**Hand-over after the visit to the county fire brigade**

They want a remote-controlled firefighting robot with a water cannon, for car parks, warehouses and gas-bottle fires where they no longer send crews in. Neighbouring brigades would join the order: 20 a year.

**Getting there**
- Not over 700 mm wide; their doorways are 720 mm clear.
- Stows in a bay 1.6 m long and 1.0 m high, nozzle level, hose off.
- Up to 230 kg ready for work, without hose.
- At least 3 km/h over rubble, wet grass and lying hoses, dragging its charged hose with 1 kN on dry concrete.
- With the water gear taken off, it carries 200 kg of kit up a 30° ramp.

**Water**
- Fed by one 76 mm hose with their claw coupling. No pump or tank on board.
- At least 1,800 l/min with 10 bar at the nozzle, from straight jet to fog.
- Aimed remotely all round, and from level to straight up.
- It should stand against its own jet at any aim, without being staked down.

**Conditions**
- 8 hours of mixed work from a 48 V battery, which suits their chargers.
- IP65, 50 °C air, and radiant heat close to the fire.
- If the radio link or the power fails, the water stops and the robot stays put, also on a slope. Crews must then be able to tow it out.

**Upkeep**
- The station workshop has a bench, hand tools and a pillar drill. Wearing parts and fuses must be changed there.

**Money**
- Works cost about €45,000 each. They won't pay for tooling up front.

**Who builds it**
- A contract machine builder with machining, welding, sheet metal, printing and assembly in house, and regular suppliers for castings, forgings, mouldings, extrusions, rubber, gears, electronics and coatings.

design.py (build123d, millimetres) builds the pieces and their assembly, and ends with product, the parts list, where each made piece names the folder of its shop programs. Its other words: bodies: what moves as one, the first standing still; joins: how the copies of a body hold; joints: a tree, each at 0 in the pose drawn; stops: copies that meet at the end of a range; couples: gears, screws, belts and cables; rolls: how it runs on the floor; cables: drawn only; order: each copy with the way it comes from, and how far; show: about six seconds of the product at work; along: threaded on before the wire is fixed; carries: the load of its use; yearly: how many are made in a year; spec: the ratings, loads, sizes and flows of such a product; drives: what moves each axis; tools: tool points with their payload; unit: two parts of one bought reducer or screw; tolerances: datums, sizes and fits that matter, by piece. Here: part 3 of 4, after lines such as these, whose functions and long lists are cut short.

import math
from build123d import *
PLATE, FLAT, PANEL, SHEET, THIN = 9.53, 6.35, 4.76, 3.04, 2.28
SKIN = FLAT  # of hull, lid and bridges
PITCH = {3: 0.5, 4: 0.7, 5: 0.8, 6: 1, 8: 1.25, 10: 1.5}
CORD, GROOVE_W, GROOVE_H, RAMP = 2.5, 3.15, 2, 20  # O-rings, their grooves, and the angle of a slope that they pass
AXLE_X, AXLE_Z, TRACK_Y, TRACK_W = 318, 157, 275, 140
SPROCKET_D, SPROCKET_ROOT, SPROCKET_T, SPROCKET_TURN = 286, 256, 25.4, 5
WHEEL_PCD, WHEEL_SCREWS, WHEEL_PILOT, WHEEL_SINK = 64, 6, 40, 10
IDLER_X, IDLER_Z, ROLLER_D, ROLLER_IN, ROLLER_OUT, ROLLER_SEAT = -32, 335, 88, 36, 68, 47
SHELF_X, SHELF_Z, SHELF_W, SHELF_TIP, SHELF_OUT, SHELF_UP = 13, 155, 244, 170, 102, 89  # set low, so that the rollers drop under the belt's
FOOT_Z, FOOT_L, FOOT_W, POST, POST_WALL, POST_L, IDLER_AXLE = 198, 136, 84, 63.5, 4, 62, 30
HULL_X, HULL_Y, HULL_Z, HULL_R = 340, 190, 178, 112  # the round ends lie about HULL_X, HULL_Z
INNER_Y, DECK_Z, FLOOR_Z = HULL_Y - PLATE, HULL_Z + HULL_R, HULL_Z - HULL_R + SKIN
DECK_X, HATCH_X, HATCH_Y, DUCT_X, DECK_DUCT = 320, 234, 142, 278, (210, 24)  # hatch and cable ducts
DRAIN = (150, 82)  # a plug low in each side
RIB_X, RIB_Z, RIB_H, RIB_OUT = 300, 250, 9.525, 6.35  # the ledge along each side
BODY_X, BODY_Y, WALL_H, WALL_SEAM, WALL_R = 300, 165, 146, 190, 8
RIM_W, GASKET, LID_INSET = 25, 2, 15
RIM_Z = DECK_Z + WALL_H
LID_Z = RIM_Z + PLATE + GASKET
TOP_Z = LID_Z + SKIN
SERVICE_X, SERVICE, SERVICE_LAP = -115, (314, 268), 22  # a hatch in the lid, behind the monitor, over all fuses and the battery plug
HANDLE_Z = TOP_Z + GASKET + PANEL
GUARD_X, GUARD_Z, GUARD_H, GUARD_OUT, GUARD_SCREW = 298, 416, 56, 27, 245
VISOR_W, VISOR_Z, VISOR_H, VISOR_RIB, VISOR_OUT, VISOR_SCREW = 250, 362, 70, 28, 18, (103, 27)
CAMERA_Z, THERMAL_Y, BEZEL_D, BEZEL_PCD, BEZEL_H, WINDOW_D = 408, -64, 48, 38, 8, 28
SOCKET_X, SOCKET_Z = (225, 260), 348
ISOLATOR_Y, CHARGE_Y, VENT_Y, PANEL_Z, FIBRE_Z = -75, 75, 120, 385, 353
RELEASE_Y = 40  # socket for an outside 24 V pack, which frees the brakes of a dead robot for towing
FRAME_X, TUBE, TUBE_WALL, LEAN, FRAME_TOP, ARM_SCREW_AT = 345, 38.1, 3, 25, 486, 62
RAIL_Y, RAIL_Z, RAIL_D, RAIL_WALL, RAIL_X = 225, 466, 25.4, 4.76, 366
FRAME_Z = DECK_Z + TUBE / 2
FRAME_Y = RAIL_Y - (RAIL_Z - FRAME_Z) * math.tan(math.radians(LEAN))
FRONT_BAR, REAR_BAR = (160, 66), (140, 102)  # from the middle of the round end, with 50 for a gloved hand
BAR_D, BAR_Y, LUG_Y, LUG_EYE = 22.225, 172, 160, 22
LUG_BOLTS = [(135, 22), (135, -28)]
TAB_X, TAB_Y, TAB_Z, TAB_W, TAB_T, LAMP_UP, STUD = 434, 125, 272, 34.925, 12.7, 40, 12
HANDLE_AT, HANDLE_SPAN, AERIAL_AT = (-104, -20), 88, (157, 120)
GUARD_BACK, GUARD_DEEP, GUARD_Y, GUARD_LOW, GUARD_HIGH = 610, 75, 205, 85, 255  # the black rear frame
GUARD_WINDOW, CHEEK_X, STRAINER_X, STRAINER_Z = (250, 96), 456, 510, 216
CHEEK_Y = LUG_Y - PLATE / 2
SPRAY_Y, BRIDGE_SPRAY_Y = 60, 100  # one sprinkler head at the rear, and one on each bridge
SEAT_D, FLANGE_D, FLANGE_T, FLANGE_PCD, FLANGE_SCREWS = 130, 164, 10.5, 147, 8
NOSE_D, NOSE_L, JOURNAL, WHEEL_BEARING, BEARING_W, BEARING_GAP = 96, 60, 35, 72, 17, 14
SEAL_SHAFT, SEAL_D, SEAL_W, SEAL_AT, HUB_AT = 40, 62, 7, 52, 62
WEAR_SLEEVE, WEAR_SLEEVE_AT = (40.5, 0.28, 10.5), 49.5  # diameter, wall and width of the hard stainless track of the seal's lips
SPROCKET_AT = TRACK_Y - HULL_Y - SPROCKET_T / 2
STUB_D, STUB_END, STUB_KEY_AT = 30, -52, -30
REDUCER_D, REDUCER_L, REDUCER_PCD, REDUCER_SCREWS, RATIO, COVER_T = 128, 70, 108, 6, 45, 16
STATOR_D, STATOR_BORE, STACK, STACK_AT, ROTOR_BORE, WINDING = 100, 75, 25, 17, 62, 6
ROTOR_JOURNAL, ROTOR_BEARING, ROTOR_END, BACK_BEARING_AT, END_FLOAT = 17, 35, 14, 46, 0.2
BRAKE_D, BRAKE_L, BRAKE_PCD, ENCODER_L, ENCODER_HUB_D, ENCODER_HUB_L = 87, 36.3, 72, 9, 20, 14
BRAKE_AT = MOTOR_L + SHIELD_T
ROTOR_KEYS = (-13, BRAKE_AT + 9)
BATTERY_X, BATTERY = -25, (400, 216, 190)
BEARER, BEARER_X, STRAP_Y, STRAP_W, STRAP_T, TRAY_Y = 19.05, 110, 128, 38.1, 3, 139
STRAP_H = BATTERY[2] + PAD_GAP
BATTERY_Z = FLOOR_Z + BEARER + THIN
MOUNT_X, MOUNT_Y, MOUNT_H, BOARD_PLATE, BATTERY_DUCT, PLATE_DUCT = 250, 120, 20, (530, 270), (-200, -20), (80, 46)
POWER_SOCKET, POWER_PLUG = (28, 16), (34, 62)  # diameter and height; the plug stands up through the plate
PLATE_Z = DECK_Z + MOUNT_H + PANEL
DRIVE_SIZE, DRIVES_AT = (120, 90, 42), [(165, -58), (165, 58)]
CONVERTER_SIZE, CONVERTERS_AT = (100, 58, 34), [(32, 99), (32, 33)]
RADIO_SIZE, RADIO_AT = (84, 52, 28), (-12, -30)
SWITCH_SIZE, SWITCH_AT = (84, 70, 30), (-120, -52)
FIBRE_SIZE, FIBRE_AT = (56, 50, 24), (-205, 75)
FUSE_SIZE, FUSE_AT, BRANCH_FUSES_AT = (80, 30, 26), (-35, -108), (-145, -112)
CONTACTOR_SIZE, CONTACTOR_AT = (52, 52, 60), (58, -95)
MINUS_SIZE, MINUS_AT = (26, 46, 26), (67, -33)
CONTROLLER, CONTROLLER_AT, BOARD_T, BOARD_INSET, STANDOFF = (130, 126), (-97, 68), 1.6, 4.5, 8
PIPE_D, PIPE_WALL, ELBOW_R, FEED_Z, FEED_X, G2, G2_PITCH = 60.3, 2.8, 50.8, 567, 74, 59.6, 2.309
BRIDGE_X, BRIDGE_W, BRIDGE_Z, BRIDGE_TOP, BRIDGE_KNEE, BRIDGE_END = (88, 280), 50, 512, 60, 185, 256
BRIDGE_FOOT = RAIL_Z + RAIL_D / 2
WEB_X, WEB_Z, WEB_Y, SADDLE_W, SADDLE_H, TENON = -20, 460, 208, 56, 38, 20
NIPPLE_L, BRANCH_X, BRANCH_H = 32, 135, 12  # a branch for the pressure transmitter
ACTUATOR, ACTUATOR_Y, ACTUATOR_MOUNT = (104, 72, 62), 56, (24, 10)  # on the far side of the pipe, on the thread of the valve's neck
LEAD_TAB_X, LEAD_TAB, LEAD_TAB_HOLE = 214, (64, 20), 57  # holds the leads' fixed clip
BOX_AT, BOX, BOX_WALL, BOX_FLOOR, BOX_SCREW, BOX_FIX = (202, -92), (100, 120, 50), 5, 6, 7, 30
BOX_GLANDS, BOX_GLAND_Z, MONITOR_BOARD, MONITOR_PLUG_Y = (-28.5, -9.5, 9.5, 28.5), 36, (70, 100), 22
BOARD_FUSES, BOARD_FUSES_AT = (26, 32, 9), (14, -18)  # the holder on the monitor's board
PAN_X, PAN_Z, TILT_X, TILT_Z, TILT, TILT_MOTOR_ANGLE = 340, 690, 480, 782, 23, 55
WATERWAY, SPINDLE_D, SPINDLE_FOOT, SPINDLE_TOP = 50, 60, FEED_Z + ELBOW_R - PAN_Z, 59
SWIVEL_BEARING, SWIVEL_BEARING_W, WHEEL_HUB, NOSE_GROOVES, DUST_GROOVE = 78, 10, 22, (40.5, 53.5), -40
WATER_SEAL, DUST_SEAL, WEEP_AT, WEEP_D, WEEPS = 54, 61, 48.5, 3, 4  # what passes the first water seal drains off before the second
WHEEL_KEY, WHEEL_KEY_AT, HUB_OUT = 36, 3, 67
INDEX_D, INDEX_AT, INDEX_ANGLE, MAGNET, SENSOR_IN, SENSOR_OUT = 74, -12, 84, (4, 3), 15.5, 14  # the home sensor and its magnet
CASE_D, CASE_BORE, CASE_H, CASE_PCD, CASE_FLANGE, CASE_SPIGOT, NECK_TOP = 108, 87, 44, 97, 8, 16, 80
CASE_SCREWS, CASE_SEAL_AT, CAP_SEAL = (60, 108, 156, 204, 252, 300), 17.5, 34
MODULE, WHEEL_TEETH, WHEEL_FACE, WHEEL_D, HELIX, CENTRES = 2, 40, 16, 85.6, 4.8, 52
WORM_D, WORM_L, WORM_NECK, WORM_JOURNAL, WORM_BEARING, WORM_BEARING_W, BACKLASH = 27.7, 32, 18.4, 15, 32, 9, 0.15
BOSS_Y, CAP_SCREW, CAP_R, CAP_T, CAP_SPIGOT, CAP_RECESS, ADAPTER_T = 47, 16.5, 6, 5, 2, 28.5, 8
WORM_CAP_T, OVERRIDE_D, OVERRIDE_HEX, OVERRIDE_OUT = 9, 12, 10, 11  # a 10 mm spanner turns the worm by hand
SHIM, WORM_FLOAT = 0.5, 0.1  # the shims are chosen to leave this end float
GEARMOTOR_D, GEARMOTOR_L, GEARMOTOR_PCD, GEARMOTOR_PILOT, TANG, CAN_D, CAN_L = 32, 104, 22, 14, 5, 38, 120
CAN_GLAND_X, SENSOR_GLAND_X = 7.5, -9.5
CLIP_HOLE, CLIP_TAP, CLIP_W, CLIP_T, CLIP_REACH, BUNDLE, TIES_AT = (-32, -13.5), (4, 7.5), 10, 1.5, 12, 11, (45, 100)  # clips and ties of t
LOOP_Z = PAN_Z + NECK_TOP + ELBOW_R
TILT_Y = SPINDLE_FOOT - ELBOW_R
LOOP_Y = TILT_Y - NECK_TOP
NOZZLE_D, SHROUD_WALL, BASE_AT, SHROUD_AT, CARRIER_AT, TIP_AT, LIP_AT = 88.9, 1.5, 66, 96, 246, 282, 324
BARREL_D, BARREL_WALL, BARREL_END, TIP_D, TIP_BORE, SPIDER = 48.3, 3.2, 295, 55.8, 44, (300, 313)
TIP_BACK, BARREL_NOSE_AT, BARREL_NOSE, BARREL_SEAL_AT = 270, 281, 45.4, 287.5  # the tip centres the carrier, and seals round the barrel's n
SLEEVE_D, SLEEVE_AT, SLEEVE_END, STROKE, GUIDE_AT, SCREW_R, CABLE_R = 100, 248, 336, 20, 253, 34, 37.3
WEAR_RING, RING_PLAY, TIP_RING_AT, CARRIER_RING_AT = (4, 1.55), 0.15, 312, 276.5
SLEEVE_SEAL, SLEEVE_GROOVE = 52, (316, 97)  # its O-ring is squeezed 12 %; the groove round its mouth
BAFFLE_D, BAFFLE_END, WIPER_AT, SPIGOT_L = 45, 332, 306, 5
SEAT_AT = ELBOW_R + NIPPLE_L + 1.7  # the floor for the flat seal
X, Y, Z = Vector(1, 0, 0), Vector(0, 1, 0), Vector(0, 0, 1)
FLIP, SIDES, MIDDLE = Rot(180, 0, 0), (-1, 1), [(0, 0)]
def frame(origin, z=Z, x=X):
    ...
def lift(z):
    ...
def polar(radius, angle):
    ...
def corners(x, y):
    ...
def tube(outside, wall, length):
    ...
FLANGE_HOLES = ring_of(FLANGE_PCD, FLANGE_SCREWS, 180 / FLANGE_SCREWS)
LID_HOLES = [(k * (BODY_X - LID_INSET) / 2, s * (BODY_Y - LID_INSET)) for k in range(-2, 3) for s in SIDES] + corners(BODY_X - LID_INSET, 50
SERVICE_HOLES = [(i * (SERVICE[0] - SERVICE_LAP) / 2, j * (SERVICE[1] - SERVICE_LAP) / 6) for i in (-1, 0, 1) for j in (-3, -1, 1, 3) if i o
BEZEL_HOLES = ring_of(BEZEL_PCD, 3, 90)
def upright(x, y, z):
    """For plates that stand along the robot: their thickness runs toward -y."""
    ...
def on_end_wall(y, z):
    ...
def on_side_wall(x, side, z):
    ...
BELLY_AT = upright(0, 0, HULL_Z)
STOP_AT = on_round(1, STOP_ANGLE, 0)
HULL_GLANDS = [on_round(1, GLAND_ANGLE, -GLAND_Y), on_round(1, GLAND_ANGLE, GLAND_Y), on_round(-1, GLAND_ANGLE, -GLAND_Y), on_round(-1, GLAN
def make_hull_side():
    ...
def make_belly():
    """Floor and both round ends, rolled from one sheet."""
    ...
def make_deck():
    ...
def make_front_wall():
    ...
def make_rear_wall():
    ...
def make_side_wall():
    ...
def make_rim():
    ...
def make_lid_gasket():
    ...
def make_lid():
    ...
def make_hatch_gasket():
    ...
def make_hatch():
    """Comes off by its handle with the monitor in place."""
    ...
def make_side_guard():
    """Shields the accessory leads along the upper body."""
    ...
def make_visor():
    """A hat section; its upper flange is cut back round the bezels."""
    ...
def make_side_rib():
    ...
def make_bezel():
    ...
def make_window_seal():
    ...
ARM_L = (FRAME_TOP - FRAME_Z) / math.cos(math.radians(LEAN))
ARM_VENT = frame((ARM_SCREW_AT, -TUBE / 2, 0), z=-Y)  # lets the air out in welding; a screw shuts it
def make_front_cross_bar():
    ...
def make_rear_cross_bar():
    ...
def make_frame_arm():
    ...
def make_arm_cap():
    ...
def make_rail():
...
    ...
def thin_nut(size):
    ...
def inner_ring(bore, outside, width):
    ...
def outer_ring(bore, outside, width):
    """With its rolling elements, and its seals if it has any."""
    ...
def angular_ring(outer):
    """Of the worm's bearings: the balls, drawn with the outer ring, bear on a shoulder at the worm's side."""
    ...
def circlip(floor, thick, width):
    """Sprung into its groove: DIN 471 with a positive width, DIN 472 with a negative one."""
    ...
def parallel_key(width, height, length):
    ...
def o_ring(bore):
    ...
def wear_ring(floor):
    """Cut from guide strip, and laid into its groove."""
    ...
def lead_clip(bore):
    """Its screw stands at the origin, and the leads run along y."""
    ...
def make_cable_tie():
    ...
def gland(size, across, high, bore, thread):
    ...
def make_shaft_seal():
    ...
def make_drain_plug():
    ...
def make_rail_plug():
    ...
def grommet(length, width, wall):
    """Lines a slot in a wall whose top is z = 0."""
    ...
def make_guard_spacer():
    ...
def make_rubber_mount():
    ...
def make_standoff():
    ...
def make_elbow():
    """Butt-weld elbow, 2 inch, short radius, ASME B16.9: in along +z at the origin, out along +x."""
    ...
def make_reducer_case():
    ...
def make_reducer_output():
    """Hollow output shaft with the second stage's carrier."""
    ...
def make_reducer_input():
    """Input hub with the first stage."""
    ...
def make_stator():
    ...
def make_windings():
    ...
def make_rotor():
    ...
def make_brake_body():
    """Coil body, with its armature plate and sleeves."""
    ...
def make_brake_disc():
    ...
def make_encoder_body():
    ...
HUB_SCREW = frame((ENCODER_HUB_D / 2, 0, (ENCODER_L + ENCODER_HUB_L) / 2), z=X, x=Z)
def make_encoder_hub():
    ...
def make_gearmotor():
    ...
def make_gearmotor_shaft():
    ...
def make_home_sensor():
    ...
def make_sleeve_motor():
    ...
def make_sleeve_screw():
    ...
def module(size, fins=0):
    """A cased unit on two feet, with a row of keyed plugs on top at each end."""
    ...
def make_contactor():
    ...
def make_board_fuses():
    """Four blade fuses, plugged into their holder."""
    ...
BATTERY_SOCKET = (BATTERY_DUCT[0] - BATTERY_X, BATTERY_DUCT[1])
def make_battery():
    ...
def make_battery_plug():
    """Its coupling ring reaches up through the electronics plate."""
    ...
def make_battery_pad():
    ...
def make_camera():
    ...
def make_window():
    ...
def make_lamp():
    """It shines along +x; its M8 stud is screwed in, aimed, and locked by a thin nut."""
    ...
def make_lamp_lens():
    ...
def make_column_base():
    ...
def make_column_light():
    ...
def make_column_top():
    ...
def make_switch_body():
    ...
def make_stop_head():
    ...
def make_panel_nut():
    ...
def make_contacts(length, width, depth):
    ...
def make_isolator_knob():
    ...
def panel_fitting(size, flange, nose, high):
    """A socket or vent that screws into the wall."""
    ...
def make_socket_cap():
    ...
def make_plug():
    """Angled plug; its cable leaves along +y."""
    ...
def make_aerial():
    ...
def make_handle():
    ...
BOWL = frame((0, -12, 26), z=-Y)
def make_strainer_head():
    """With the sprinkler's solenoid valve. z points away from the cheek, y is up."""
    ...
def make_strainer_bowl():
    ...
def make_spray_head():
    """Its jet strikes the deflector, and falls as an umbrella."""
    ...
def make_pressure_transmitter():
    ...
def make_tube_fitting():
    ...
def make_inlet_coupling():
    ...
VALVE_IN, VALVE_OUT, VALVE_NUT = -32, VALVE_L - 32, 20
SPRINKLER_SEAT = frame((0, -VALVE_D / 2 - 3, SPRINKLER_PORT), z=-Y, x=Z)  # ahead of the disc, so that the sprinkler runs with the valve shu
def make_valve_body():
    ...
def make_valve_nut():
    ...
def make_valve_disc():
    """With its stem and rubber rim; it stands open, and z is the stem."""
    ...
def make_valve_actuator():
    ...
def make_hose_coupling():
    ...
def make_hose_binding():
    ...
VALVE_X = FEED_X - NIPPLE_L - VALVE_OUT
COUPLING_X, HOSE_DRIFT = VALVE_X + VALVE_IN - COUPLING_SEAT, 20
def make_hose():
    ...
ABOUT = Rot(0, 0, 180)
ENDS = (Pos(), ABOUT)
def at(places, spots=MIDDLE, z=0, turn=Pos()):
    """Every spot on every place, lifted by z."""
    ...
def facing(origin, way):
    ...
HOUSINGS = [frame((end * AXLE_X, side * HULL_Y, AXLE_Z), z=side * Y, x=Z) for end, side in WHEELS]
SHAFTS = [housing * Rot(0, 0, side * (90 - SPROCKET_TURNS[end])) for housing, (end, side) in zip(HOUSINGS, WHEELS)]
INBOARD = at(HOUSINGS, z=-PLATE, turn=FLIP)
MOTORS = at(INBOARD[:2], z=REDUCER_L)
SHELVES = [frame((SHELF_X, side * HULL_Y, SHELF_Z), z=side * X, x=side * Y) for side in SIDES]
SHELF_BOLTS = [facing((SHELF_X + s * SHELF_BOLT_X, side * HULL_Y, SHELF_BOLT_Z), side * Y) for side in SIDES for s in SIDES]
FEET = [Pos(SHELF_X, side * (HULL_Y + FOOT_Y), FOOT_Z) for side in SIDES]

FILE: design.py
ROLLERS = [facing((IDLER_X, side * TRACK_Y, IDLER_Z), s * Y) for side in SIDES for s in SIDES]

ARMS = [frame((end * FRAME_X, side * FRAME_Y, FRAME_Z), z=side * X, x=(0, *polar(1, 90 - side * LEAN))) for end in SIDES for side in SIDES]
CAMERAS = [on_end_wall(0, CAMERA_Z), ABOUT * on_end_wall(0, CAMERA_Z), on_end_wall(THERMAL_Y, CAMERA_Z)]
SOCKETS = [on_side_wall(x, side, SOCKET_Z) for side in SIDES for x in SOCKET_X]
GUARD_SCREWS = [on_side_wall(end * GUARD_SCREW, side, GUARD_Z) for side in SIDES for end in SIDES]
ISOLATOR, CHARGE_SOCKET, VENT = (ABOUT * on_end_wall(-y, PANEL_Z) for y in (ISOLATOR_Y, CHARGE_Y, VENT_Y))
FIBRE_SOCKET, RELEASE_SOCKET = (ABOUT * on_end_wall(-y, FIBRE_Z) for y in (VENT_Y, RELEASE_Y))
TABS = [Pos(TAB_X, -TAB_Y, TAB_Z), Pos(TAB_X, TAB_Y, TAB_Z), ABOUT * Pos(TAB_X, TAB_Y, TAB_Z)]
CHEEK_BOLTS = [facing((-HULL_X - x, side * CHEEK_Y, HULL_Z + z), side * Y) for side in SIDES for x, z in LUG_BOLTS]
STRAINER = upright(-STRAINER_X, -CHEEK_Y, STRAINER_Z)
BEARERS = [Pos(BATTERY_X + s * BEARER_X, 0, FLOOR_Z) for s in SIDES]
MODULE_SCREWS = [Pos(x + dx, y + dy, PLATE_Z + EAR) for size, (x, y) in MODULES for dx, dy in ears(size)]
BOX_Z = WEB_Z + PANEL + GASKET
MONITOR_BOX = Pos(*BOX_AT, BOX_Z)
STANDOFFS = at([Pos(*CONTROLLER_AT, PLATE_Z)], board_holes(CONTROLLER)) + at([MONITOR_BOX], board_holes(MONITOR_BOARD), BOX_FLOOR)

BRIDGES = [frame((x, 0, BRIDGE_FOOT), z=X, x=Y) for x in BRIDGE_X]
FEED = frame((FEED_X, 0, FEED_Z), z=X, x=Y)
BRANCH = facing((BRANCH_X, PIPE_D / 2, FEED_Z), Y)
VALVE, VALVE_AXIS = frame((VALVE_X, 0, FEED_Z), z=X, x=Y), frame((VALVE_X, 0, FEED_Z), z=Y)
SERVICE_HATCH = Pos(SERVICE_X, 0, TOP_Z)
SPRAYS = [Pos(-FRAME_X, SPRAY_Y, DECK_Z + TUBE), *at(BRIDGES, turn=BRIDGE_SPRAY)]
COUPLING = frame((COUPLING_X, 0, FEED_Z), z=X, x=Y)
JET = Vector(math.cos(math.radians(TILT)), 0, math.sin(math.radians(TILT)))
ACROSS = Vector(TILT_X - PAN_X, 0, TILT_Z - LOOP_Z).normalized()
NOZZLE = frame((TILT_X, 0, TILT_Z), z=JET, x=JET.cross(Y))
SWIVELS = [frame((PAN_X, 0, PAN_Z), x=-X), frame((TILT_X, TILT_Y, TILT_Z), z=-Y, x=(-math.sin(math.radians(TILT_MOTOR_ANGLE)), 0, math.cos(math.radians(TILT_MOTOR_ANGLE))))]
WORMS = at(SWIVELS, [(CENTRES, 0)], turn=frame((0, 0, 0), z=Y))
ADAPTERS, WORM_CAPS = at(SWIVELS, turn=MOTOR_END), at(SWIVELS, turn=BLIND_END)
ELBOWS = [frame((PAN_X - ELBOW_R, 0, FEED_Z), z=X, x=Z), frame((PAN_X, 0, PAN_Z + NECK_TOP), x=-Y), frame((PAN_X, LOOP_Y, LOOP_Z), z=-Y, x=ACROSS),
          frame((TILT_X, LOOP_Y, TILT_Z), z=-Y, x=-ACROSS), frame((TILT_X, -ELBOW_R, TILT_Z), z=Y, x=JET)]
SWIVEL_BEARINGS = [swivel * lift(z) for swivel in SWIVELS for z in (-RACE_END, WHEEL_HUB)]
WORM_BEARINGS = [worm * end * lift(WORM_SHOULDER) for worm in WORMS for end in (FLIP, Pos())]
WHEEL_BEARINGS = [housing * lift(z) for housing in HOUSINGS for z in (BEARING_W + BEARING_GAP, 0)]
ROTOR_BEARINGS = [motor * lift(z) for motor in MOTORS for z in (0, BACK_BEARING_AT)]
CAN_GLANDS, SENSOR_GLANDS = (at(ADAPTERS, [(x, 0)], ADAPTER_T + CAN_L) for x in (CAN_GLAND_X, SENSOR_GLAND_X))
GLANDS = HULL_GLANDS + at([MONITOR_BOX * frame((0, BOX[1] / 2, BOX_GLAND_Z), z=Y)], [(x, 0) for x in BOX_GLANDS]) + CAN_GLANDS + [MONITOR_BOX * PRESSURE_GLAND, MONITOR_BOX * VALVE_GLAND]

HOME_SENSORS = at(SWIVELS, turn=INDEX_WAY * lift(CASE_D / 2))
CLIPS = [frame((LEAD_TAB_X, LEAD_TAB_HOLE, FEED_Z), z=X, x=-Y), *at(SWIVELS, turn=CLIP_SEAT)]
TIES = [ADAPTERS[0] * lift(ADAPTER_T + z) for z in TIES_AT]


def copies(piece, places):
    return [place * piece for place in places]


def keyed(places, radius, z):
    return at(places, turn=frame((radius, 0, z), z=X, x=Z))


if __name__ == "__main__":
    assembly = Compound(children=[
        BELLY_AT * make_belly(),  # Belly-1
        *copies(make_hull_side(), [upright(0, y, HULL_Z) for y in (-INNER_Y, HULL_Y)]),  # Hull side
        *copies(make_side_rib(), [Pos(0, side * (HULL_Y + RIB_OUT / 2), RIB_Z) for side in SIDES]),  # Side rib
        lift(DECK_Z - SKIN) * make_deck(),  # Deck-1
        lift(DECK_Z) * make_front_wall(),  # Front wall-1
        lift(DECK_Z) * ABOUT * make_rear_wall(),  # Rear wall-1
        *copies(make_side_wall(), [upright(0, y, DECK_Z + WALL_H / 2) for y in (SKIN - BODY_Y, BODY_Y)]),  # Side wall
        lift(RIM_Z) * make_rim(),  # Rim-1
        *copies(make_bearer(), BEARERS),  # Bearer
        frame((FRAME_X, 0, FRAME_Z), z=X, x=Y) * make_front_cross_bar(),  # Front cross bar-1
        frame((-FRAME_X, 0, FRAME_Z), z=X, x=Y) * make_rear_cross_bar(),  # Rear cross bar-1
        *copies(make_frame_arm(), ARMS),  # Frame arm
        *copies(button_screw(6, 10), at(ARMS, turn=ARM_VENT)),  # Arm screw
        *copies(make_arm_cap(), [Pos((arm * Pos(ARM_L, 0)).position) for arm in ARMS]),  # Arm cap
        *copies(make_rail(), [facing((-RAIL_X, side * RAIL_Y, RAIL_Z), X) for side in SIDES]),  # Rail
        *copies(make_rail_plug(), [facing((end * RAIL_X, side * RAIL_Y, RAIL_Z), end * X) for end in SIDES for side in SIDES]),  # Rail plug
        *copies(make_front_lug(), [upright(HULL_X, side * LUG_Y + PLATE / 2, HULL_Z) for side in SIDES]),  # Front lug
        *copies(make_rear_lug(), [ABOUT * upright(HULL_X, -side * LUG_Y + PLATE / 2, HULL_Z) for side in SIDES]),  # Rear lug
        *copies(make_grab_bar(), [end * upright(HULL_X + x, 0, HULL_Z + z) for end, (x, z) in zip(ENDS, (FRONT_BAR, REAR_BAR))]),  # Grab bar
        *copies(make_lamp_tab(), TABS),  # Lamp tab
        STOP_AT * lift(-FLAT) * make_stop_plate(),  # Stop plate-1
        *copies(make_drain_plug(), [facing((DRAIN[0], side * HULL_Y, DRAIN[1]), side * Y) for side in SIDES]),  # Drain plug
        lift(RIM_Z + PLATE) * make_lid_gasket(),  # Lid gasket-1
        lift(LID_Z) * make_lid(),  # Lid-1
        *copies(button_screw(6, 16), at([lift(TOP_Z)], LID_HOLES)),  # Lid screw
        SERVICE_HATCH * make_hatch_gasket(),  # Hatch gasket-1
        SERVICE_HATCH * lift(GASKET) * make_hatch(),  # Hatch-1
        *copies(button_screw(6, 16), at([SERVICE_HATCH], SERVICE_HOLES, GASKET + PANEL)),  # Hatch screw
        Pos(*HANDLE_AT, HANDLE_Z) * make_handle(),  # Handle-1
        *copies(button_screw(6, 16), at([Pos(*HANDLE_AT, HANDLE_Z - PANEL)], [(s * HANDLE_SPAN / 2, 0) for s in SIDES], turn=FLIP)),  # Handle screw
        Pos(*AERIAL_AT, TOP_Z) * make_aerial(),  # Aerial-1
        *copies(make_side_guard(), [frame((0, side * (BODY_Y + GUARD_OUT), GUARD_Z), z=side * X, x=Z) for side in SIDES]),  # Side guard
        *copies(make_guard_spacer(), GUARD_SCREWS),  # Guard spacer
        *copies(button_screw(6, 35), at(GUARD_SCREWS, z=GUARD_OUT)),  # Guard screw
        upright(BODY_X, 0, VISOR_Z) * make_visor(),  # Visor-1
        *copies(button_screw(6, 10), at([on_end_wall(0, VISOR_Z)], corners(*VISOR_SCREW), THIN)),  # Visor screw
        upright(-GUARD_BACK, 0, GUARD_LOW) * make_rear_frame(),  # Rear frame-1
        *copies(make_cheek(), [ABOUT * upright(HULL_X, y, HULL_Z) for y in (CHEEK_Y, FLAT - CHEEK_Y)]),  # Cheek
        *copies(hex_bolt(8, 30), at(CHEEK_BOLTS, z=PLATE)),  # Cheek bolt
        *copies(hex_nut(8, True), at(CHEEK_BOLTS, z=-FLAT, turn=FLIP)),  # Cheek nut

        *copies(make_bearing_housing(), HOUSINGS),  # Bearing housing
        *copies(o_ring(SEAT_D - 2 * GROOVE_H), at(HOUSINGS, z=SEAT_GROOVE + GROOVE_W / 2)),  # Housing seal
        *copies(cap_screw(6, 20), at(HOUSINGS, FLANGE_HOLES, FLANGE_T)),  # Flange screw
        *copies(outer_ring(JOURNAL, WHEEL_BEARING, BEARING_W), WHEEL_BEARINGS),  # Wheel bearing outer
        *copies(inner_ring(JOURNAL, WHEEL_BEARING, BEARING_W), WHEEL_BEARINGS),  # Wheel bearing inner
        *copies(make_inner_spacer(), at(HOUSINGS, z=BEARING_W)),  # Inner spacer
        *copies(make_outer_spacer(), at(HOUSINGS, z=BEARING_W)),  # Outer spacer
        *copies(circlip(75, 2.5, -6), at(HOUSINGS, z=-2.5)),  # Housing circlip
        *copies(make_shaft_seal(), at(HOUSINGS, z=SEAL_AT + SEAL_W, turn=FLIP)),  # Shaft seal
        *copies(make_drive_shaft(), SHAFTS[:2]),  # Drive shaft
        *copies(make_idle_shaft(), SHAFTS[2:]),  # Idle shaft
        *copies(tube(*WEAR_SLEEVE), at(SHAFTS, z=WEAR_SLEEVE_AT)),  # Wear sleeve
        *copies(circlip(33, 1.5, 4), at(SHAFTS, z=-1.5)),  # Shaft circlip
        *copies(parallel_key(8, 7, 40), keyed(SHAFTS[:2], STUB_D / 2 - 4, STUB_KEY_AT)),  # Drive key
        *copies(make_sprocket(), at(SHAFTS, z=SPROCKET_AT)),  # Sprocket
        *copies(cap_screw(8, 25), at(SHAFTS, WHEEL_HOLES, SPROCKET_AT + SPROCKET_T - WHEEL_SINK)),  # Sprocket screw
        *copies(make_axle_cover(), INBOARD[2:]),  # Axle cover
        *copies(make_reducer_case(), INBOARD[:2]),  # Reducer case
        *copies(make_reducer_output(), at(SHAFTS[:2], z=-PLATE, turn=FLIP)),  # Reducer output
        *copies(make_reducer_input(), INBOARD[:2]),  # Reducer input
        *copies(cap_screw(6, 35), at(HOUSINGS, REDUCER_HOLES, FLANGE_T)),  # Reducer screw
        *copies(make_motor_housing(), MOTORS),  # Motor housing
        *copies(make_stator(), at(MOTORS, z=STACK_AT)),  # Track motor stator
        *copies(make_windings(), at(MOTORS, z=STACK_AT)),  # Track motor windings
        *copies(make_rotor(), at(MOTORS, z=STACK_AT)),  # Track motor rotor
        *copies(make_rotor_shaft(), MOTORS),  # Rotor shaft
        *copies(parallel_key(5, 5, 16), [key for motor in MOTORS for z in ROTOR_KEYS for key in keyed([motor], ROTOR_END / 2 - 3, z)]),  # Rotor key
        *copies(outer_ring(ROTOR_JOURNAL, ROTOR_BEARING, 10), ROTOR_BEARINGS),  # Rotor bearing outer
        *copies(inner_ring(ROTOR_JOURNAL, ROTOR_BEARING, 10), ROTOR_BEARINGS),  # Rotor bearing inner
        *copies(make_end_shield(), MOTORS),  # End shield
        *copies(cap_screw(5, 70), at(MOTORS, MOTOR_HOLES, BRAKE_AT)),  # Motor screw
        *copies(make_brake_body(), at(MOTORS, z=BRAKE_AT)),  # Brake body
        *copies(make_brake_disc(), at(MOTORS, z=BRAKE_AT)),  # Brake disc
        *copies(make_encoder_body(), at(MOTORS, z=BRAKE_AT + BRAKE_L)),  # Encoder body
        *copies(make_encoder_hub(), at(MOTORS, z=BRAKE_AT + BRAKE_L)),  # Encoder hub
        *copies(set_screw(3, 3), at(MOTORS, z=BRAKE_AT + BRAKE_L, turn=HUB_SCREW)),  # Encoder set screw
        *copies(cap_screw(4, 45), at(MOTORS, BRAKE_HOLES, BRAKE_AT + BRAKE_L + 1)),  # Brake screw

        *copies(make_shelf(), SHELVES),  # Shelf
        *copies(hex_bolt(8, 16), at(SHELF_BOLTS, z=FLAT)),  # Shelf bolt
        *copies(make_tensioner_foot(), FEET),  # Tensioner foot
        *copies(make_tensioner_post(), [frame((SHELF_X, side * (TRACK_Y - PLATE / 2), FOOT_Z + PLATE + POST / 2), x=-side * Y) for side in SIDES]),  # Tensioner post
        *copies(make_tensioner_arm(), [upright(SHELF_X, side * TRACK_Y + PLATE / 2, FOOT_Z + PLATE) for side in SIDES]),  # Tensioner arm
        *copies(make_idler_axle(), ROLLERS[::2]),  # Idler axle
        *copies(hex_bolt(10, 80), at(FEET, JACK_HOLES, PLATE)),  # Tension screw
        *copies(hex_nut(10), at(FEET, JACK_HOLES, SHELF_Z + FLAT - FOOT_Z)),  # Tension nut
        *copies(hex_nut(10), at(FEET, JACK_HOLES, SHELF_Z - FOOT_Z, FLIP)),  # Tension lock nut
        *copies(make_roller(), ROLLERS),  # Roller
        *copies(outer_ring(25, 52, 15), at(ROLLERS, z=ROLLER_SEAT)),  # Roller bearing outer
        *copies(inner_ring(25, 52, 15), at(ROLLERS, z=ROLLER_SEAT)),  # Roller bearing inner
        *copies(circlip(55, 2, -4.7), at(ROLLERS, z=ROLLER_SEAT + 15)),  # Roller circlip
        *copies(circlip(23.9, 1.2, 3), at(ROLLERS, z=ROLLER_SEAT + 15)),  # Axle circlip
        *copies(make_track(), [upright(0, side * TRACK_Y, 0) for side in SIDES]),  # Track

        upright(BATTERY_X, 0, FLOOR_Z + BEARER) * make_battery_tray(),  # Battery tray-1
        Pos(BATTERY_X, 0, BATTERY_Z) * make_battery(),  # Battery-1
        Pos(*BATTERY_DUCT, BATTERY_Z + BATTERY[2]) * make_battery_plug(),  # Battery plug-1
        *copies(make_battery_strap(), at(BEARERS, turn=frame((0, 0, BEARER + THIN), z=X, x=Y))),  # Battery strap
        *copies(make_battery_pad(), at(BEARERS, z=BEARER + THIN + STRAP_H)),  # Battery pad
        *copies(cap_screw(6, 16), at(BEARERS, [(0, s * STRAP_Y) for s in SIDES], BEARER + THIN + STRAP_T)),  # Strap screw
        *copies(make_rubber_mount(), at([lift(DECK_Z)], corners(MOUNT_X, MOUNT_Y))),  # Rubber mount
        *copies(grommet(*DECK_DUCT, SKIN), [Pos(end * DUCT_X, 0, DECK_Z) for end in SIDES]),  # Deck grommet
        Pos(*BATTERY_DUCT, PLATE_Z) * grommet(*PLATE_DUCT, PANEL),  # Plate grommet-1
        lift(PLATE_Z - PANEL) * make_electronics_plate(),  # Electronics plate-1
        *copies(button_screw(6, 10), at([lift(PLATE_Z)], corners(MOUNT_X, MOUNT_Y))),  # Mount screw
        *copies(module(DRIVE_SIZE, fins=9), at([lift(PLATE_Z)], DRIVES_AT)),  # Motor drive
        Pos(*CONVERTERS_AT[0], PLATE_Z) * module(CONVERTER_SIZE, fins=6),  # Converter 24 V-1
        Pos(*CONVERTERS_AT[1], PLATE_Z) * module(CONVERTER_SIZE, fins=6),  # Converter 12 V-1
        Pos(*RADIO_AT, PLATE_Z) * module(RADIO_SIZE),  # Radio receiver-1
        Pos(*SWITCH_AT, PLATE_Z) * module(SWITCH_SIZE),  # Network unit-1
        Pos(*FIBRE_AT, PLATE_Z) * module(FIBRE_SIZE),  # Fibre converter-1
        Pos(*FUSE_AT, PLATE_Z) * module(FUSE_SIZE),  # Main fuse-1
        Pos(*BRANCH_FUSES_AT, PLATE_Z) * module(FUSE_SIZE),  # Branch fuses-1
        Pos(*CONTACTOR_AT, PLATE_Z) * make_contactor(),  # Contactor-1
        Pos(*MINUS_AT, PLATE_Z) * module(MINUS_SIZE),  # Minus bar-1
        *copies(button_screw(4, 10), MODULE_SCREWS),  # Module screw
        *copies(make_standoff(), STANDOFFS),  # Standoff
        Pos(*CONTROLLER_AT, PLATE_Z + STANDOFF) * make_controller_board(),  # Controller board-1
        *copies(button_screw(3, 6), at(STANDOFFS, z=STANDOFF + BOARD_T)),  # Board screw
        *copies(make_bezel(), CAMERAS),  # Bezel
        *copies(make_window(), CAMERAS[:2]),  # Camera window
        CAMERAS[2] * make_window(),  # Thermal window-1
        *copies(make_window_seal(), CAMERAS),  # Window seal
        *copies(make_camera(), at(CAMERAS[:2], z=-SKIN, turn=Rot(0, 180, 0))),  # Video camera
        *copies(make_camera(), at(CAMERAS[2:], z=-SKIN, turn=Rot(0, 180, 0))),  # Thermal camera
        *copies(button_screw(3, 20), at(CAMERAS, BEZEL_HOLES, BEZEL_H)),  # Bezel screw
        *copies(make_lamp(), TABS[:2]),  # Lamp
        *copies(make_lamp_lens(), at(TABS[:2], z=LAMP_UP, turn=facing((0, 0, 0), X))),  # Lamp lens
        TABS[2] * make_column_base(),  # Signal column-1
        TABS[2] * lift(94) * make_column_light(),  # Signal column white light-1
        TABS[2] * lift(146) * make_column_top(),  # Signal column red light-1
        *copies(thin_nut(8), TABS[:2]),  # Lamp nut
        STOP_AT * make_switch_body(),  # Stop button body-1
        STOP_AT * make_stop_head(),  # Stop button head-1
        STOP_AT * lift(-13) * make_contacts(30, 38, 34),  # Stop button contacts-1
        ISOLATOR * make_switch_body(),  # Isolator body-1
        ISOLATOR * make_isolator_knob(),  # Isolator knob-1
        ISOLATOR * lift(-13) * make_contacts(46, 46, 40),  # Isolator contacts-1
        *copies(make_panel_nut(), [STOP_AT * lift(-FLAT) * FLIP, ISOLATOR * lift(-SKIN) * FLIP]),  # Panel nut
        CHARGE_SOCKET * panel_fitting(20, 27, 26, 16),  # Charge socket-1
        VENT * panel_fitting(12, 17, 16, 8),  # Vent-1
        FIBRE_SOCKET * panel_fitting(16, 20, 19, 12),  # Fibre socket-1
        RELEASE_SOCKET * panel_fitting(16, 20, 19, 16),  # Brake release socket-1
        *copies(panel_fitting(16, 20, 14, 13), SOCKETS),  # Accessory socket
        *copies(make_socket_cap(), SOCKETS[:3]),  # Socket cap
        SOCKETS[3] * make_plug(),  # Monitor plug-1
        *copies(gland(12, 14, 19, 7, 6), GLANDS),  # Cable gland

        *copies(make_bridge(), BRIDGES),  # Bridge
        *copies(make_bridge_web(), at(BRIDGES, z=WEB_X - SKIN / 2)),  # Bridge web
        *copies(make_rail_bolt(), [frame((x, side * RAIL_Y, RAIL_Z), z=-Z, x=Y) for x in BRIDGE_X for side in SIDES]),  # Rail bolt
        *copies(hex_nut(6, True), [Pos(x, side * RAIL_Y + s * RAIL_BOLT_R, BRIDGE_FOOT + SKIN) for x in BRIDGE_X for side in SIDES for s in SIDES]),  # Rail nut
        *copies(make_saddle(), [frame((x - PLATE / 2, 0, FEED_Z), z=X, x=Y) for x in BRIDGE_X]),  # Saddle
        *copies(make_pipe_bolt(), [frame((x, 0, FEED_Z), x=Y) for x in BRIDGE_X]),  # Pipe bolt
        *copies(hex_nut(8, True), [Pos(x, s * PIPE_BOLT_R, BRIDGE_Z - SKIN) * FLIP for x in BRIDGE_X for s in SIDES]),  # Pipe nut
        FEED * make_feed_pipe(),  # Feed pipe-1
        *copies(make_nipple(), [FEED * FLIP, NOZZLE * lift(ELBOW_R)]),  # Nipple
        *copies(tube(59, 5, GASKET), [FEED * FLIP * lift(NIPPLE_L), NOZZLE * lift(ELBOW_R + NIPPLE_L), VALVE * lift(VALVE_IN) * FLIP]),  # Flat seal
        *copies(make_elbow(), ELBOWS),  # Elbow
        facing((PAN_X, -ELBOW_R, LOOP_Z), -Y) * make_side_pipe(),  # Side pipe-1
        frame(Vector(PAN_X, LOOP_Y - ELBOW_R, LOOP_Z) + ACROSS * ELBOW_R, z=ACROSS, x=Y) * make_loop_pipe(),  # Loop pipe-1
        BRANCH * make_branch(),  # Branch-1
        BRANCH * lift(BRANCH_H) * make_pressure_transmitter(),  # Pressure transmitter-1
        frame((LEAD_TAB_X - PANEL, 0, FEED_Z), z=X, x=Y) * make_lead_tab(),  # Lead tab-1
        VALVE * make_valve_body(),  # Valve body-1
        VALVE * make_valve_nut(),  # Valve nut-1
        VALVE_AXIS * make_valve_disc(),  # Valve disc-1
        VALVE_AXIS * lift(ACTUATOR_Y) * make_valve_actuator(),  # Valve actuator-1
        VALVE * SPRINKLER_SEAT * make_tube_fitting(),  # Tube fitting-1
        STRAINER * make_strainer_head(),  # Strainer head-1
        STRAINER * BOWL * make_strainer_bowl(),  # Strainer bowl-1
        *copies(button_screw(6, 16), at([STRAINER], [(s * 10, 0) for s in SIDES], -FLAT, FLIP)),  # Strainer screw
        *copies(make_spray_head(), SPRAYS),  # Spray head
        COUPLING * make_inlet_coupling(),  # Inlet coupling-1
        COUPLING * FLIP * make_hose_coupling(),  # Hose coupling-1
        COUPLING * FLIP * make_hose_binding(),  # Hose binding-1
        Location((0, 0, FEED_Z), (HOSE_DRIFT - 90, 0, 0)) * make_hose(),  # Hose-1
        Pos(*BOX_AT, WEB_Z) * make_box_tray(),  # Box tray-1
        MONITOR_BOX * lift(-GASKET) * make_foot_gasket(),  # Foot gasket-1
        MONITOR_BOX * make_monitor_box(),  # Monitor box-1
        *copies(button_screw(6, 16), at([MONITOR_BOX], [(0, s * BOX_FIX) for s in SIDES], BOX_FLOOR)),  # Box screw
        MONITOR_BOX * lift(BOX_FLOOR + STANDOFF) * make_monitor_board(),  # Monitor board-1
        MONITOR_BOX * Pos(*BOARD_FUSES_AT, BOX_FLOOR + STANDOFF + BOARD_T) * make_board_fuses(),  # Monitor fuses-1
        MONITOR_BOX * lift(BOX[2]) * make_box_gasket(),  # Box gasket-1
        MONITOR_BOX * lift(BOX[2] + GASKET) * make_box_cover(),  # Box cover-1
        *copies(button_screw(4, 12), at([MONITOR_BOX], BOX_HOLES, BOX[2] + GASKET + SHEET)),  # Box cover screw

        *copies(make_spindle(), SWIVELS),  # Spindle
        *copies(o_ring(DUST_SEAL), at(SWIVELS, z=DUST_GROOVE + GROOVE_W / 2)),  # Dust seal
        *copies(o_ring(WATER_SEAL), [swivel * lift(z + GROOVE_W / 2) for swivel in SWIVELS for z in NOSE_GROOVES]),  # Water seal
        *copies(make_swivel_cover(), at(SWIVELS, turn=FLIP)),  # Swivel cover
        *copies(outer_ring(SPINDLE_D, SWIVEL_BEARING, SWIVEL_BEARING_W), SWIVEL_BEARINGS),  # Swivel bearing outer
        *copies(inner_ring(SPINDLE_D, SWIVEL_BEARING, SWIVEL_BEARING_W), SWIVEL_BEARINGS),  # Swivel bearing inner
        *copies(parallel_key(5, 5, WHEEL_KEY), keyed(SWIVELS, SPINDLE_D / 2 - 3, WHEEL_KEY_AT)),  # Wheel key
        *copies(make_index_ring(), SWIVELS),  # Index ring
        *copies(turned((0, 0), (MAGNET[0], 0), MAGNET, (0, MAGNET[1])), at(SWIVELS, turn=INDEX_WAY * lift(INDEX_D / 2 - MAGNET[1] - 0.2))),  # Index magnet
        *copies(make_worm_wheel(), SWIVELS),  # Worm wheel
        *copies(circlip(57, 2, 5.8), at(SWIVELS, z=RACE_END)),  # Spindle circlip
        *copies(make_gear_case(), SWIVELS),  # Gear case
        *copies(make_home_sensor(), HOME_SENSORS),  # Home sensor
        *copies(make_neck(), SWIVELS),  # Neck
        *copies(o_ring(CASE_BORE - 2 * GROOVE_H), [swivel * lift(s * (CASE_SEAL_AT + GROOVE_W / 2)) for swivel in SWIVELS for s in SIDES]),  # Case seal
        *copies(cap_screw(5, 16), at([swivel * side for swivel in SWIVELS for side in (FLIP, Pos())], CASE_HOLES, FLANGE_TOP)),  # Case screw
        *copies(make_worm(), WORMS),  # Worm
        *copies(angular_ring(outer=True), WORM_BEARINGS),  # Worm bearing outer
        *copies(angular_ring(outer=False), WORM_BEARINGS),  # Worm bearing inner
        *copies(tube(WORM_BEARING - 0.1, 4.95, SHIM), at(WORM_BEARINGS, z=WORM_BEARING_W)),  # Worm shim
        *copies(make_worm_cap(), WORM_CAPS),  # Worm cap
        *copies(cap_screw(4, 16), at(WORM_CAPS, CAP_HOLES, WORM_CAP_T)),  # Worm cap screw

        *copies(make_override(), WORM_CAPS),  # Override
        *copies(o_ring(OVERRIDE_D - 2 * GROOVE_H), at(WORM_CAPS, z=OVERRIDE_SEAL_AT + GROOVE_W / 2)),  # Override seal
        *copies(make_motor_adapter(), ADAPTERS),  # Motor adapter
        *copies(o_ring(CAP_SEAL), [face * lift(GROOVE_H / 2) for cap, adapter in zip(WORM_CAPS, ADAPTERS) for face in (cap, adapter, adapter * lift(ADAPTER_T) * FLIP)]),  # Cap seal
        *copies(make_gearmotor(), at(ADAPTERS, z=ADAPTER_T)),  # Gear motor
        *copies(make_gearmotor_shaft(), at(ADAPTERS, z=ADAPTER_T)),  # Gear motor shaft
        *copies(cap_screw(3, 10), at(ADAPTERS, GEARMOTOR_HOLES, 3, FLIP)),  # Gear motor screw
        *copies(make_motor_can(), at(ADAPTERS, z=ADAPTER_T)),  # Motor can
        *copies(gland(8, 11, 15, 4, 6), SENSOR_GLANDS),  # Sensor gland
        *copies(cap_screw(4, 20), at(ADAPTERS, CAP_HOLES, ADAPTER_T + CAP_T)),  # Can screw
        *copies(lead_clip(BUNDLE), CLIPS[:2]),  # Bundle clip
        CLIPS[2] * lead_clip(4),  # Lead clip-1
        *copies(button_screw(4, 8), at(CLIPS, z=CLIP_T)),  # Clip screw
        *copies(make_cable_tie(), TIES),  # Cable tie

        NOZZLE * make_nozzle_base(),  # Nozzle base-1
        NOZZLE * make_barrel(),  # Barrel-1
        NOZZLE * Pos(CABLE_R, 0, BASE_AT) * FLIP * gland(8, 11, 15, 5, 6),  # Nozzle gland-1
        NOZZLE * lift(SHROUD_AT) * make_shroud(),  # Shroud-1
        NOZZLE * make_sleeve_carrier(),  # Sleeve carrier-1
        NOZZLE * Pos(SCREW_R, 0, CARRIER_AT - SPIGOT_L) * make_sleeve_motor(),  # Sleeve motor-1
        NOZZLE * Pos(SCREW_R, 0, CARRIER_AT - SPIGOT_L) * make_sleeve_screw(),  # Sleeve lead screw-1
        NOZZLE * lift(BARREL_SEAL_AT + GROOVE_W / 2) * o_ring(45),  # Barrel seal-1
        NOZZLE * make_nozzle_tip(),  # Nozzle tip-1
        NOZZLE * lift(WIPER_AT + GROOVE_W / 2) * o_ring(SLEEVE_SEAL),  # Sleeve seal-1
        NOZZLE * lift(TIP_RING_AT) * wear_ring(TIP_RING),  # Tip wear ring-1
        NOZZLE * lift(CARRIER_RING_AT) * wear_ring(CARRIER_RING),  # Carrier wear ring-1
        NOZZLE * make_baffle(),  # Baffle-1
        NOZZLE * make_pattern_sleeve(),  # Pattern sleeve-1
        NOZZLE * Pos(SCREW_R, 0, TIP_AT) * make_sleeve_nut(),  # Sleeve nut-1
        NOZZLE * GUIDE_FACE * cap_screw(5, 8),  # Guide screw-1
    ])


# ---------------------------------------------------------------- Product

RED, BLACK, BRIGHT = "#a81e2c paint", "black paint", "stainless steel"
FIRE_HOSE = "woven fire hose 76 mm with its claw coupling bound in"
SHEET_AL, BAR_AL, SS, MILD, ALLOY = "aluminium 5052-H32", "aluminium 6061-T6", "stainless steel 316", "mild steel S235", "alloy steel 42CrMo4"


def made(material, finish, *names, **words):
    return {name: {"folder": name.lower().replace(" ", "_"), "material": material, "finish": finish, **words} for name in names}


def bought(what, *names, finish=BRIGHT, **words):
    return {name: {"bought": what, "finish": finish, **words} for name in names}


def screws(kind, *rows):
    return {name: {"bought": f"{size} {kind}", "finish": BRIGHT} for size, *names in rows for name in names}


def unit(what, material, *parts):
    """A bought unit: (name, finish, grams, threads ...) for each of its parts."""
    return {name: {"bought": what, "material": material, "finish": finish, "grams": grams, **({"threads": sum(threads, [])} if threads else {})} for name, finish, grams, *threads in parts}


def female(d, z0, z1, spots=MIDDLE, pitch=None):
    return [{"male": False, "d": d, "pitch": pitch or PITCH[d], "from": [x, y, z0], "to": [x, y, z1]} for x, y in spots]


def male(*sizes, **words):
    return [{**thread, "male": True} for thread in female(*sizes, **words)]


def legs(size, radius, leg):
    return male(size, -leg, LEG_THREAD - leg, [(s * radius, 0) for s in SIDES])


pieces = {
    **made(SHEET_AL, RED, "Belly", "Hull side", "Deck", "Front wall", "Rear wall", "Side wall", "Rim", "Arm cap", "Front lug", "Rear lug", "Stop plate", "Lid", "Hatch", "Side guard", "Visor", "Box cover"),
    **made(BAR_AL, RED, "Bearer", "Front cross bar", "Rear cross bar", "Frame arm", "Rail", "Grab bar", "Lamp tab", "Monitor box", "Side rib"),
    **made(SHEET_AL, "aluminium", "Battery tray", "Battery strap", "Electronics plate"),
    **made(BAR_AL, "aluminium", "Sprocket", "Roller", "Axle cover", "Motor housing", "Sleeve carrier", "Pattern sleeve", "Index ring"),
    **made(BAR_AL, "black anodised aluminium", "Bezel", "Bearing housing"),
    **made(MILD, BLACK, "Rear frame", "Cheek", "Tensioner foot", "Tensioner post", "Tensioner arm", "Idler axle"),
    **made(MILD, RED, "Shelf"),
    **made(ALLOY, "zinc steel", "Drive shaft", "Idle shaft"),
    **made("steel C45", "zinc steel", "Rotor shaft", "End shield"),
    **made(ALLOY, "steel", "Worm"),
    **made("steel C45", "steel", "Inner spacer", "Outer spacer"),
    **made("rubber EPDM", "black rubber", "Lid gasket", "Hatch gasket", "Box gasket", "Foot gasket", "Window seal"),
    **made("FR4", "green", "Controller board", "Monitor board"),
    **made(SS, BRIGHT, "Bridge", "Bridge web", "Saddle", "Feed pipe", "Lead tab", "Box tray", "Side pipe", "Loop pipe", "Branch", "Spindle", "Swivel cover", "Gear case", "Neck", "Worm cap", "Motor adapter", "Motor can", "Shroud"),
    **made(SS, BRIGHT, "Nipple", threads=male(G2, 13, NIPPLE_L, pitch=G2_PITCH)),
    **made(SS, BRIGHT, "Nozzle base", threads=female(G2, BASE_AT, SEAT_AT - 4, pitch=G2_PITCH)),
    **made(SS, BRIGHT, "Barrel", threads=male(BARREL_THREAD, BARREL_THREAD_AT, BARREL_NOSE_AT, pitch=1.5)),
    **made(SS, BRIGHT, "Baffle", threads=male(10, SPIDER[0], SPIDER[1] - 3)),
    **made("phosphor bronze", "bronze", "Nozzle tip", threads=female(BARREL_THREAD, TIP_BACK, BARREL_NOSE_AT, pitch=1.5) + female(10, *SPIDER)),
    **made("phosphor bronze", "bronze", "Sleeve nut", threads=female(5, 0, NUT_L)),
    **made("phosphor bronze", "bronze", "Override"),

    **screws("sealing screw with a rubber ring under the head, thread lock", ("ISO7380 M6x16", "Lid screw", "Handle screw"), ("ISO7380 M3x20", "Bezel screw"), ("ISO4762 M6x35", "Reducer screw")),
    **screws("sealing screw with a rubber ring under the head, nylon locking patch", ("ISO7380 M6x16", "Hatch screw")),
    **screws("with sealing thread lock", ("ISO7380 M6x35", "Guard screw"), ("ISO7380 M6x10", "Visor screw", "Arm screw"), ("ISO7380 M6x16", "Box screw"), ("ISO4762 M6x20", "Flange screw"), ("ISO4017 M8x16", "Shelf bolt")),
    **screws("with nylon locking patch", ("ISO7380 M6x16", "Strainer screw"), ("ISO7380 M6x10", "Mount screw"), ("ISO7380 M4x10", "Module screw"),
             ("ISO7380 M4x12", "Box cover screw"), ("ISO7380 M4x8", "Clip screw"), ("ISO7380 M3x6", "Board screw")),
    **screws("with thread lock", ("ISO4762 M8x25", "Sprocket screw"), ("ISO4762 M6x16", "Strap screw"), ("ISO4762 M5x70", "Motor screw"), ("ISO4762 M4x45", "Brake screw"), ("ISO4762 M5x16", "Case screw"),
             ("ISO4762 M5x8", "Guide screw"), ("ISO4762 M4x20", "Can screw"), ("ISO4762 M4x16", "Worm cap screw"), ("ISO4762 M3x10", "Gear motor screw"), ("ISO4026 M3x3", "Encoder set screw"), ("ISO4017 M10x80", "Tension screw")),
    **bought("ISO4017 M8x30", "Cheek bolt"), **bought("ISO4035 M8", "Lamp nut"), **bought("ISO7040 M6", "Rail nut"), **bought("ISO7040 M8", "Cheek nut", "Pipe nut"), **bought("ISO4032 M10", "Tension nut", "Tension lock nut"),
    **{name: {"bought": f"ORING {bore}x{CORD}", "material": "rubber NBR", "finish": "black rubber"}  # all fitted with grease
       for name, bore in (("Housing seal", 126), ("Dust seal", DUST_SEAL), ("Water seal", WATER_SEAL), ("Sleeve seal", SLEEVE_SEAL), ("Barrel seal", 45),
                          ("Case seal", 83), ("Cap seal", CAP_SEAL), ("Override seal", OVERRIDE_D - 2 * GROOVE_H))},
    **bought("BEARING 6003", "Rotor bearing outer", "Rotor bearing inner", finish="steel"), **bought("MAGNET 4x3", "Index magnet", finish="nickel"),
    **unit("ball bearing 6205-2RS, 25 x 52 x 15, stainless, two contact seals, water-resistant grease, 11.7 kN", "stainless steel 420", ("Roller bearing outer", "dark grey", 90), ("Roller bearing inner", "steel", 38)),
    **unit("cylindrical roller bearing NJ207, 35 x 72 x 17, 56 kN, 48 kN static, greased", "bearing steel 100Cr6", ("Wheel bearing outer", "steel", 215), ("Wheel bearing inner", "steel", 90)),
    **unit("angular contact ball bearing 7002 AC, 15 x 32 x 9, 5.9 kN, greased", "bearing steel 100Cr6", ("Worm bearing outer", "steel", 21), ("Worm bearing inner", "steel", 9)),
    **unit("shim ring DIN 988 22 x 32 x 0.5", "steel DC01", ("Worm shim", "steel", 1.6)),
    **unit("throated worm wheel CuSn12, module 2, 40 teeth, for a single right-hand start, bore 60 with keyway", "phosphor bronze", ("Worm wheel", "bronze", 420)),
    **unit("ball bearing 61812-2RS, 60 x 78 x 10, stainless, 11.4 kN", "stainless steel 420", ("Swivel bearing outer", "steel", 65), ("Swivel bearing inner", "steel", 40)),
    **{name: {"bought": f"circlip DIN {size}, stainless", "material": "stainless spring steel 301", "finish": finish, "flexible": True} for name, size, finish in (
        ("Housing circlip", "472 72 x 2.5", BRIGHT), ("Roller circlip", "472 52 x 2", "blackened steel"), ("Shaft circlip", "471 35 x 1.5", BRIGHT), ("Spindle circlip", "471 60 x 2", BRIGHT), ("Axle circlip", "471 25 x 1.2", BRIGHT))},
    **unit("parallel key DIN6885 A 8 x 7 x 40, steel C45", "steel C45", ("Drive key", "steel", 17)), **unit("parallel key DIN6885 A 5 x 5 x 16, steel C45", "steel C45", ("Rotor key", "steel", 3)),
    **unit("parallel key DIN6885 A 5 x 5 x 36, steel C45", "steel C45", ("Wheel key", "steel", 7)),
    **unit("rotary shaft seal 40 x 62 x 7, type AS, nbr", "rubber NBR", ("Shaft seal", "black rubber", 27)),
    **unit("wear sleeve for a 40 mm shaft, 10.5 wide, hardened stainless, ground without lead", "stainless steel 420", ("Wear sleeve", BRIGHT, 3)),
    **{name: {"bought": "guide strip 4 x 1.55, filled PTFE, cut to length", "material": "PTFE", "finish": "grey plastic", "flexible": True} for name in ("Tip wear ring", "Carrier wear ring")},
    **unit("rubber-lined clip DIN 3016 for 11 mm, stainless", SS, ("Bundle clip", BRIGHT, 5)), **unit("rubber-lined clip DIN 3016 for 4 mm, stainless", SS, ("Lead clip", BRIGHT, 3)),
    "Cable tie": {"bought": "cable tie 4.6 x 200, coated stainless", "material": SS, "finish": BRIGHT, "flexible": True},
    **unit("self-adhesive foam strip 36 x 6, 190 long", "foam", ("Battery pad", "black rubber", 6)),
    **unit("rubber grommet strip for 6.4 mm sheet, 450 long", "rubber EPDM", ("Deck grommet", "black rubber", 14)),
    **unit("rubber grommet strip for 4.8 mm sheet, 215 long", "rubber EPDM", ("Plate grommet", "black rubber", 8)),
    **unit("flat seal G2, 59 x 49 x 2", "rubber EPDM", ("Flat seal", "black rubber", 2)),
    **unit("butt-weld elbow 90 degrees, 2 inch short radius, 316L", SS, ("Elbow", BRIGHT, 320)),
    **unit("screw plug M16 x 1.5 with seal", SS, ("Drain plug", BRIGHT, 30, male(16, -12, 0, pitch=1.5))),
    **unit("U-bolt M6 for 25.4 tube, stainless", SS, ("Rail bolt", BRIGHT, 23, legs(6, RAIL_BOLT_R, RAIL_BOLT_LEG))),
    **unit("U-bolt M8 for 60.3 pipe, long, stainless", SS, ("Pipe bolt", BRIGHT, 100, legs(8, PIPE_BOLT_R, PIPE_BOLT_LEG))),
    **unit("ribbed tube plug for 25.4 x 4.76 tube", "TPE", ("Rail plug", "black plastic", 4)),
    **unit("spacer sleeve 12 x 6.4 x 24", BAR_AL, ("Guard spacer", "aluminium", 5)),
    **unit("hexagon standoff M3 x 8, male and female", "brass C360", ("Standoff", "brass", 2, male(3, -5, 0), female(3, STANDOFF, 2))),
    **unit("rubber buffer mount 20 x 20 M6, stud 10 mm and tapped hole", "rubber NR", ("Rubber mount", "black rubber", 18, male(6, -10, 0), female(6, MOUNT_H, MOUNT_H - 7))),
    **unit("bow handle, 88 mm centres, M6 inserts", "PA6-GF30", ("Handle", "black plastic", 45, female(6, 0, 14, [(s * HANDLE_SPAN / 2, 0) for s in SIDES]))),
    **unit("cable gland M12 x 1.5, cable 3 to 7 mm, IP68", "stainless steel 303", ("Cable gland", BRIGHT, 14, male(12, -6, 0, pitch=1.5))),
    **unit("cable gland M8 x 1.25, cable 3 to 5 mm, IP68", "stainless steel 303", ("Nozzle gland", BRIGHT, 7, male(8, -6, 0))),
    **unit("cable gland M8 x 1.25, cable 2 to 4 mm, IP68", "stainless steel 303", ("Sensor gland", BRIGHT, 7, male(8, -6, 0))),
    **unit("panel nut M22 x 1.5", "PA6", ("Panel nut", "grey plastic", 3, female(22, 0, 5, pitch=1.5))),

    "Track": {"bought": "rubber track, 140 wide, 29 links of 76 mm pitch, steel cords and cross bars", "material": "rubber NR", "finish": "dark grey rubber", "grams": 12250},
    **unit(f"planetary reducer {REDUCER_D}, two stages, {RATIO} to 1, hollow output 30, 160 N m, 320 peak", "steel", ("Reducer case", "blackened steel", 3000, female(6, 0, 17, REDUCER_HOLES), female(5, REDUCER_L, REDUCER_L - 15, MOTOR_HOLES)),
           ("Reducer output", "steel", 1600), ("Reducer input", "steel", 700)),
    **unit("frameless brushless motor 100 x 25, 48 V 1250 W, 4 N m at 3000 rpm and 35 A, 6.9 N m at 60 A, Hall sensors", "electrical steel M270-35A",
           ("Track motor stator", "steel", 500), ("Track motor windings", "copper", 255), ("Track motor rotor", "nickel", 270)),
    **unit("spring-applied holding brake, size 06, 6 N m, 24 V 20 W, bore 14", MILD, ("Brake body", "zinc steel", 900), ("Brake disc", "blackened steel", 80)),
    **unit("hollow shaft encoder 50, bore 14, 1024 lines, 5 V", "aluminium", ("Encoder body", "black plastic", 70),
           ("Encoder hub", "brass", 20, [{"male": False, "d": 3, "pitch": PITCH[3], "from": list(HUB_SCREW.position), "to": list((HUB_SCREW * lift(-3)).position)}])),
    **unit("brushless planetary gear motor 32 mm, 24 V 75 W, 110 rpm, 6.5 N m, 8 peak, can be turned from its output, with driver and battery-free multi-turn absolute encoder", "steel",
           ("Gear motor", "blackened steel", 460, female(3, 0, 7, GEARMOTOR_HOLES)), ("Gear motor shaft", "steel", 10)),
    **unit("lead screw gear motor 16 mm, 24 V 8 W, M5 screw, 200 N, 300 peak, 5 mm/s, IP67, with driver and encoder", "steel",
           ("Sleeve motor", "blackened steel", 70, male(10, 0, MOTOR_NOSE, pitch=1)), ("Sleeve lead screw", BRIGHT, 11, male(5, MOTOR_NOSE + 2, TIP_AT + NUT_L + STROKE - CARRIER_AT + SPIGOT_L))),
    **unit("lithium iron phosphate battery 48 V 50 Ah, steel case with two handles and a shrouded socket, with protection board and thermistor", "steel",
           ("Battery", "dark blue paint", 29000, male(POWER_SOCKET[0], BATTERY[2] + 3, BATTERY[2] + POWER_SOCKET[1], [BATTERY_SOCKET], pitch=1.5))),
    **unit("keyed power plug with coupling ring, 2 poles, 120 A, touch-proof", "PA6-GF30 V0", ("Battery plug", "orange plastic", 110, female(POWER_SOCKET[0], 3, POWER_SOCKET[1], pitch=1.5))),
    **unit("covered bus bar, 6 ways, 150 A", "PA6-GF30 V0", ("Minus bar", "black plastic", 80)),
    **unit("brushless motor drive 48 V, 35 A, 60 A peak, CAN with switched termination, safe torque off", "aluminium", ("Motor drive", "black anodised aluminium", 750)),
    **unit("DC converter 48 to 24 V, 15 A, fused", "aluminium", ("Converter 24 V", "aluminium", 420)), **unit("DC converter 48 to 12 V, 6 A, fused", "aluminium", ("Converter 12 V", "aluminium", 380)),
    **unit("radio control receiver 433 MHz with Ethernet port for tethered control, 12 V 2 W, CAN, two-channel safety relay", "ABS", ("Radio receiver", "yellow plastic", 220)),
    **unit("Ethernet switch with wireless LAN access point, 12 V 8 W", "aluminium", ("Network unit", "grey paint", 300)),
    **unit("fibre media converter, 12 V 3 W", "aluminium", ("Fibre converter", "blue paint", 130)),
    **unit("Hall proximity sensor M6 x 0.75, 24 V, sealed thread, IP67", "stainless steel 303", ("Home sensor", BRIGHT, 9, male(6, -SENSOR_IN, 0, pitch=0.75))),
    **unit("pressure transmitter 0 to 16 bar, 24 V, 4 to 20 mA, M10 x 1, IP67", SS, ("Pressure transmitter", BRIGHT, 70, male(10, -8, 0, pitch=1))),
    **unit("fuse holder with 100 A 58 V fuse", "PA6-GF30 V0", ("Main fuse", "black plastic", 90)),
    **unit("two-way fuse holder with 25 A and 15 A 58 V fuses", "PA6-GF30 V0", ("Branch fuses", "black plastic", 70)),
    **unit("four-way board holder with plug-in blade fuses, 5, 5, 2 and 2 A, 32 V", "PA6-GF30 V0", ("Monitor fuses", "black plastic", 12)),
    **unit("contactor 48 V 150 A with precharge resistor, coil 24 V 3 W", "PA6-GF30 V0", ("Contactor", "black plastic", 380)),
    **unit("network video camera, 12 V 3 W", "aluminium", ("Video camera", "black anodised aluminium", 110, female(3, 0, 8, BEZEL_HOLES))),
    **unit("network thermal camera, 12 V 3 W", "aluminium", ("Thermal camera", "black anodised aluminium", 120, female(3, 0, 8, BEZEL_HOLES))),
    **unit("toughened glass window 28 x 3", "glass", ("Camera window", "clear", 5)), **unit("germanium window 28 x 3", "glass", ("Thermal window", "dark grey", 10)),
    **unit("LED work lamp 24 V 10 W, IP67", "aluminium", ("Lamp", BLACK, 260, male(8, -STUD, 6)), ("Lamp lens", "white plastic", 10)),
    **unit("LED signal column 24 V 3 W, red and white, IP65", "PC", ("Signal column", "#b8242e plastic", 110, male(8, -STUD, 0)), ("Signal column white light", "white plastic", 40), ("Signal column red light", "#b8242e plastic", 40)),
    **unit("emergency stop button 22 mm, 40 mm head, twist release, 2 NC, IP66", "PA6", ("Stop button body", "black plastic", 14, male(22, -13, 0, pitch=1.5)), ("Stop button head", "red plastic", 14), ("Stop button contacts", "grey plastic", 28)),
    **unit("battery isolator switch 48 V 100 A, IP66", "PA6", ("Isolator body", "black plastic", 20, male(22, -13, 0, pitch=1.5)), ("Isolator knob", "red plastic", 15), ("Isolator contacts", "black plastic", 160)),
    **unit("charge socket 48 V 20 A with cap, IP67", "PA6", ("Charge socket", "black plastic", 35, male(20, -12, 0, pitch=1.5))),
    **unit("optical fibre panel socket with cap, IP67", "PA6", ("Fibre socket", "black plastic", 20, male(16, -12, 0, pitch=1.5))),
    **unit("circular panel socket with cap, 3 poles, 24 V 4 A, IP67", "stainless steel 303", ("Brake release socket", BRIGHT, 25, male(16, -12, 0, pitch=1.5))),
    **unit("pressure vent M12, IP67", "PA6", ("Vent", "grey plastic", 3, male(12, -12, 0, pitch=1.5))),
    **unit("circular panel socket, 4 poles, 24 V 12 A and CAN, IP67", "stainless steel 303", ("Accessory socket", BRIGHT, 20, male(16, -12, 0, pitch=1.5), male(14, 5, 13, pitch=1))),
    **unit("screw cap for circular socket", "PA6", ("Socket cap", "black plastic", 4, female(14, 5, 13, pitch=1))),
    **unit("circular angled plug, 4 poles, 12 A, IP67", "PA6", ("Monitor plug", "black plastic", 25, female(14, 5, 13, pitch=1))),
    **unit("whip aerial with two leads, 433 MHz and 2.4 GHz, IP67", "TPU", ("Aerial", "black plastic", 45, male(12, -12, 0, pitch=1.5))),
    **unit("water strainer with solenoid valve 24 V 6 W, 16 bar", "PA6", ("Strainer head", "black plastic", 180, female(6, 0, 11, [(s * 10, 0) for s in SIDES]), [{"male": False, "d": 24, "pitch": 1.5, "from": [0, -12, 26], "to": [0, -3, 26]}]),
           ("Strainer bowl", "white plastic", 60, male(24, -8, 0, pitch=1.5))),
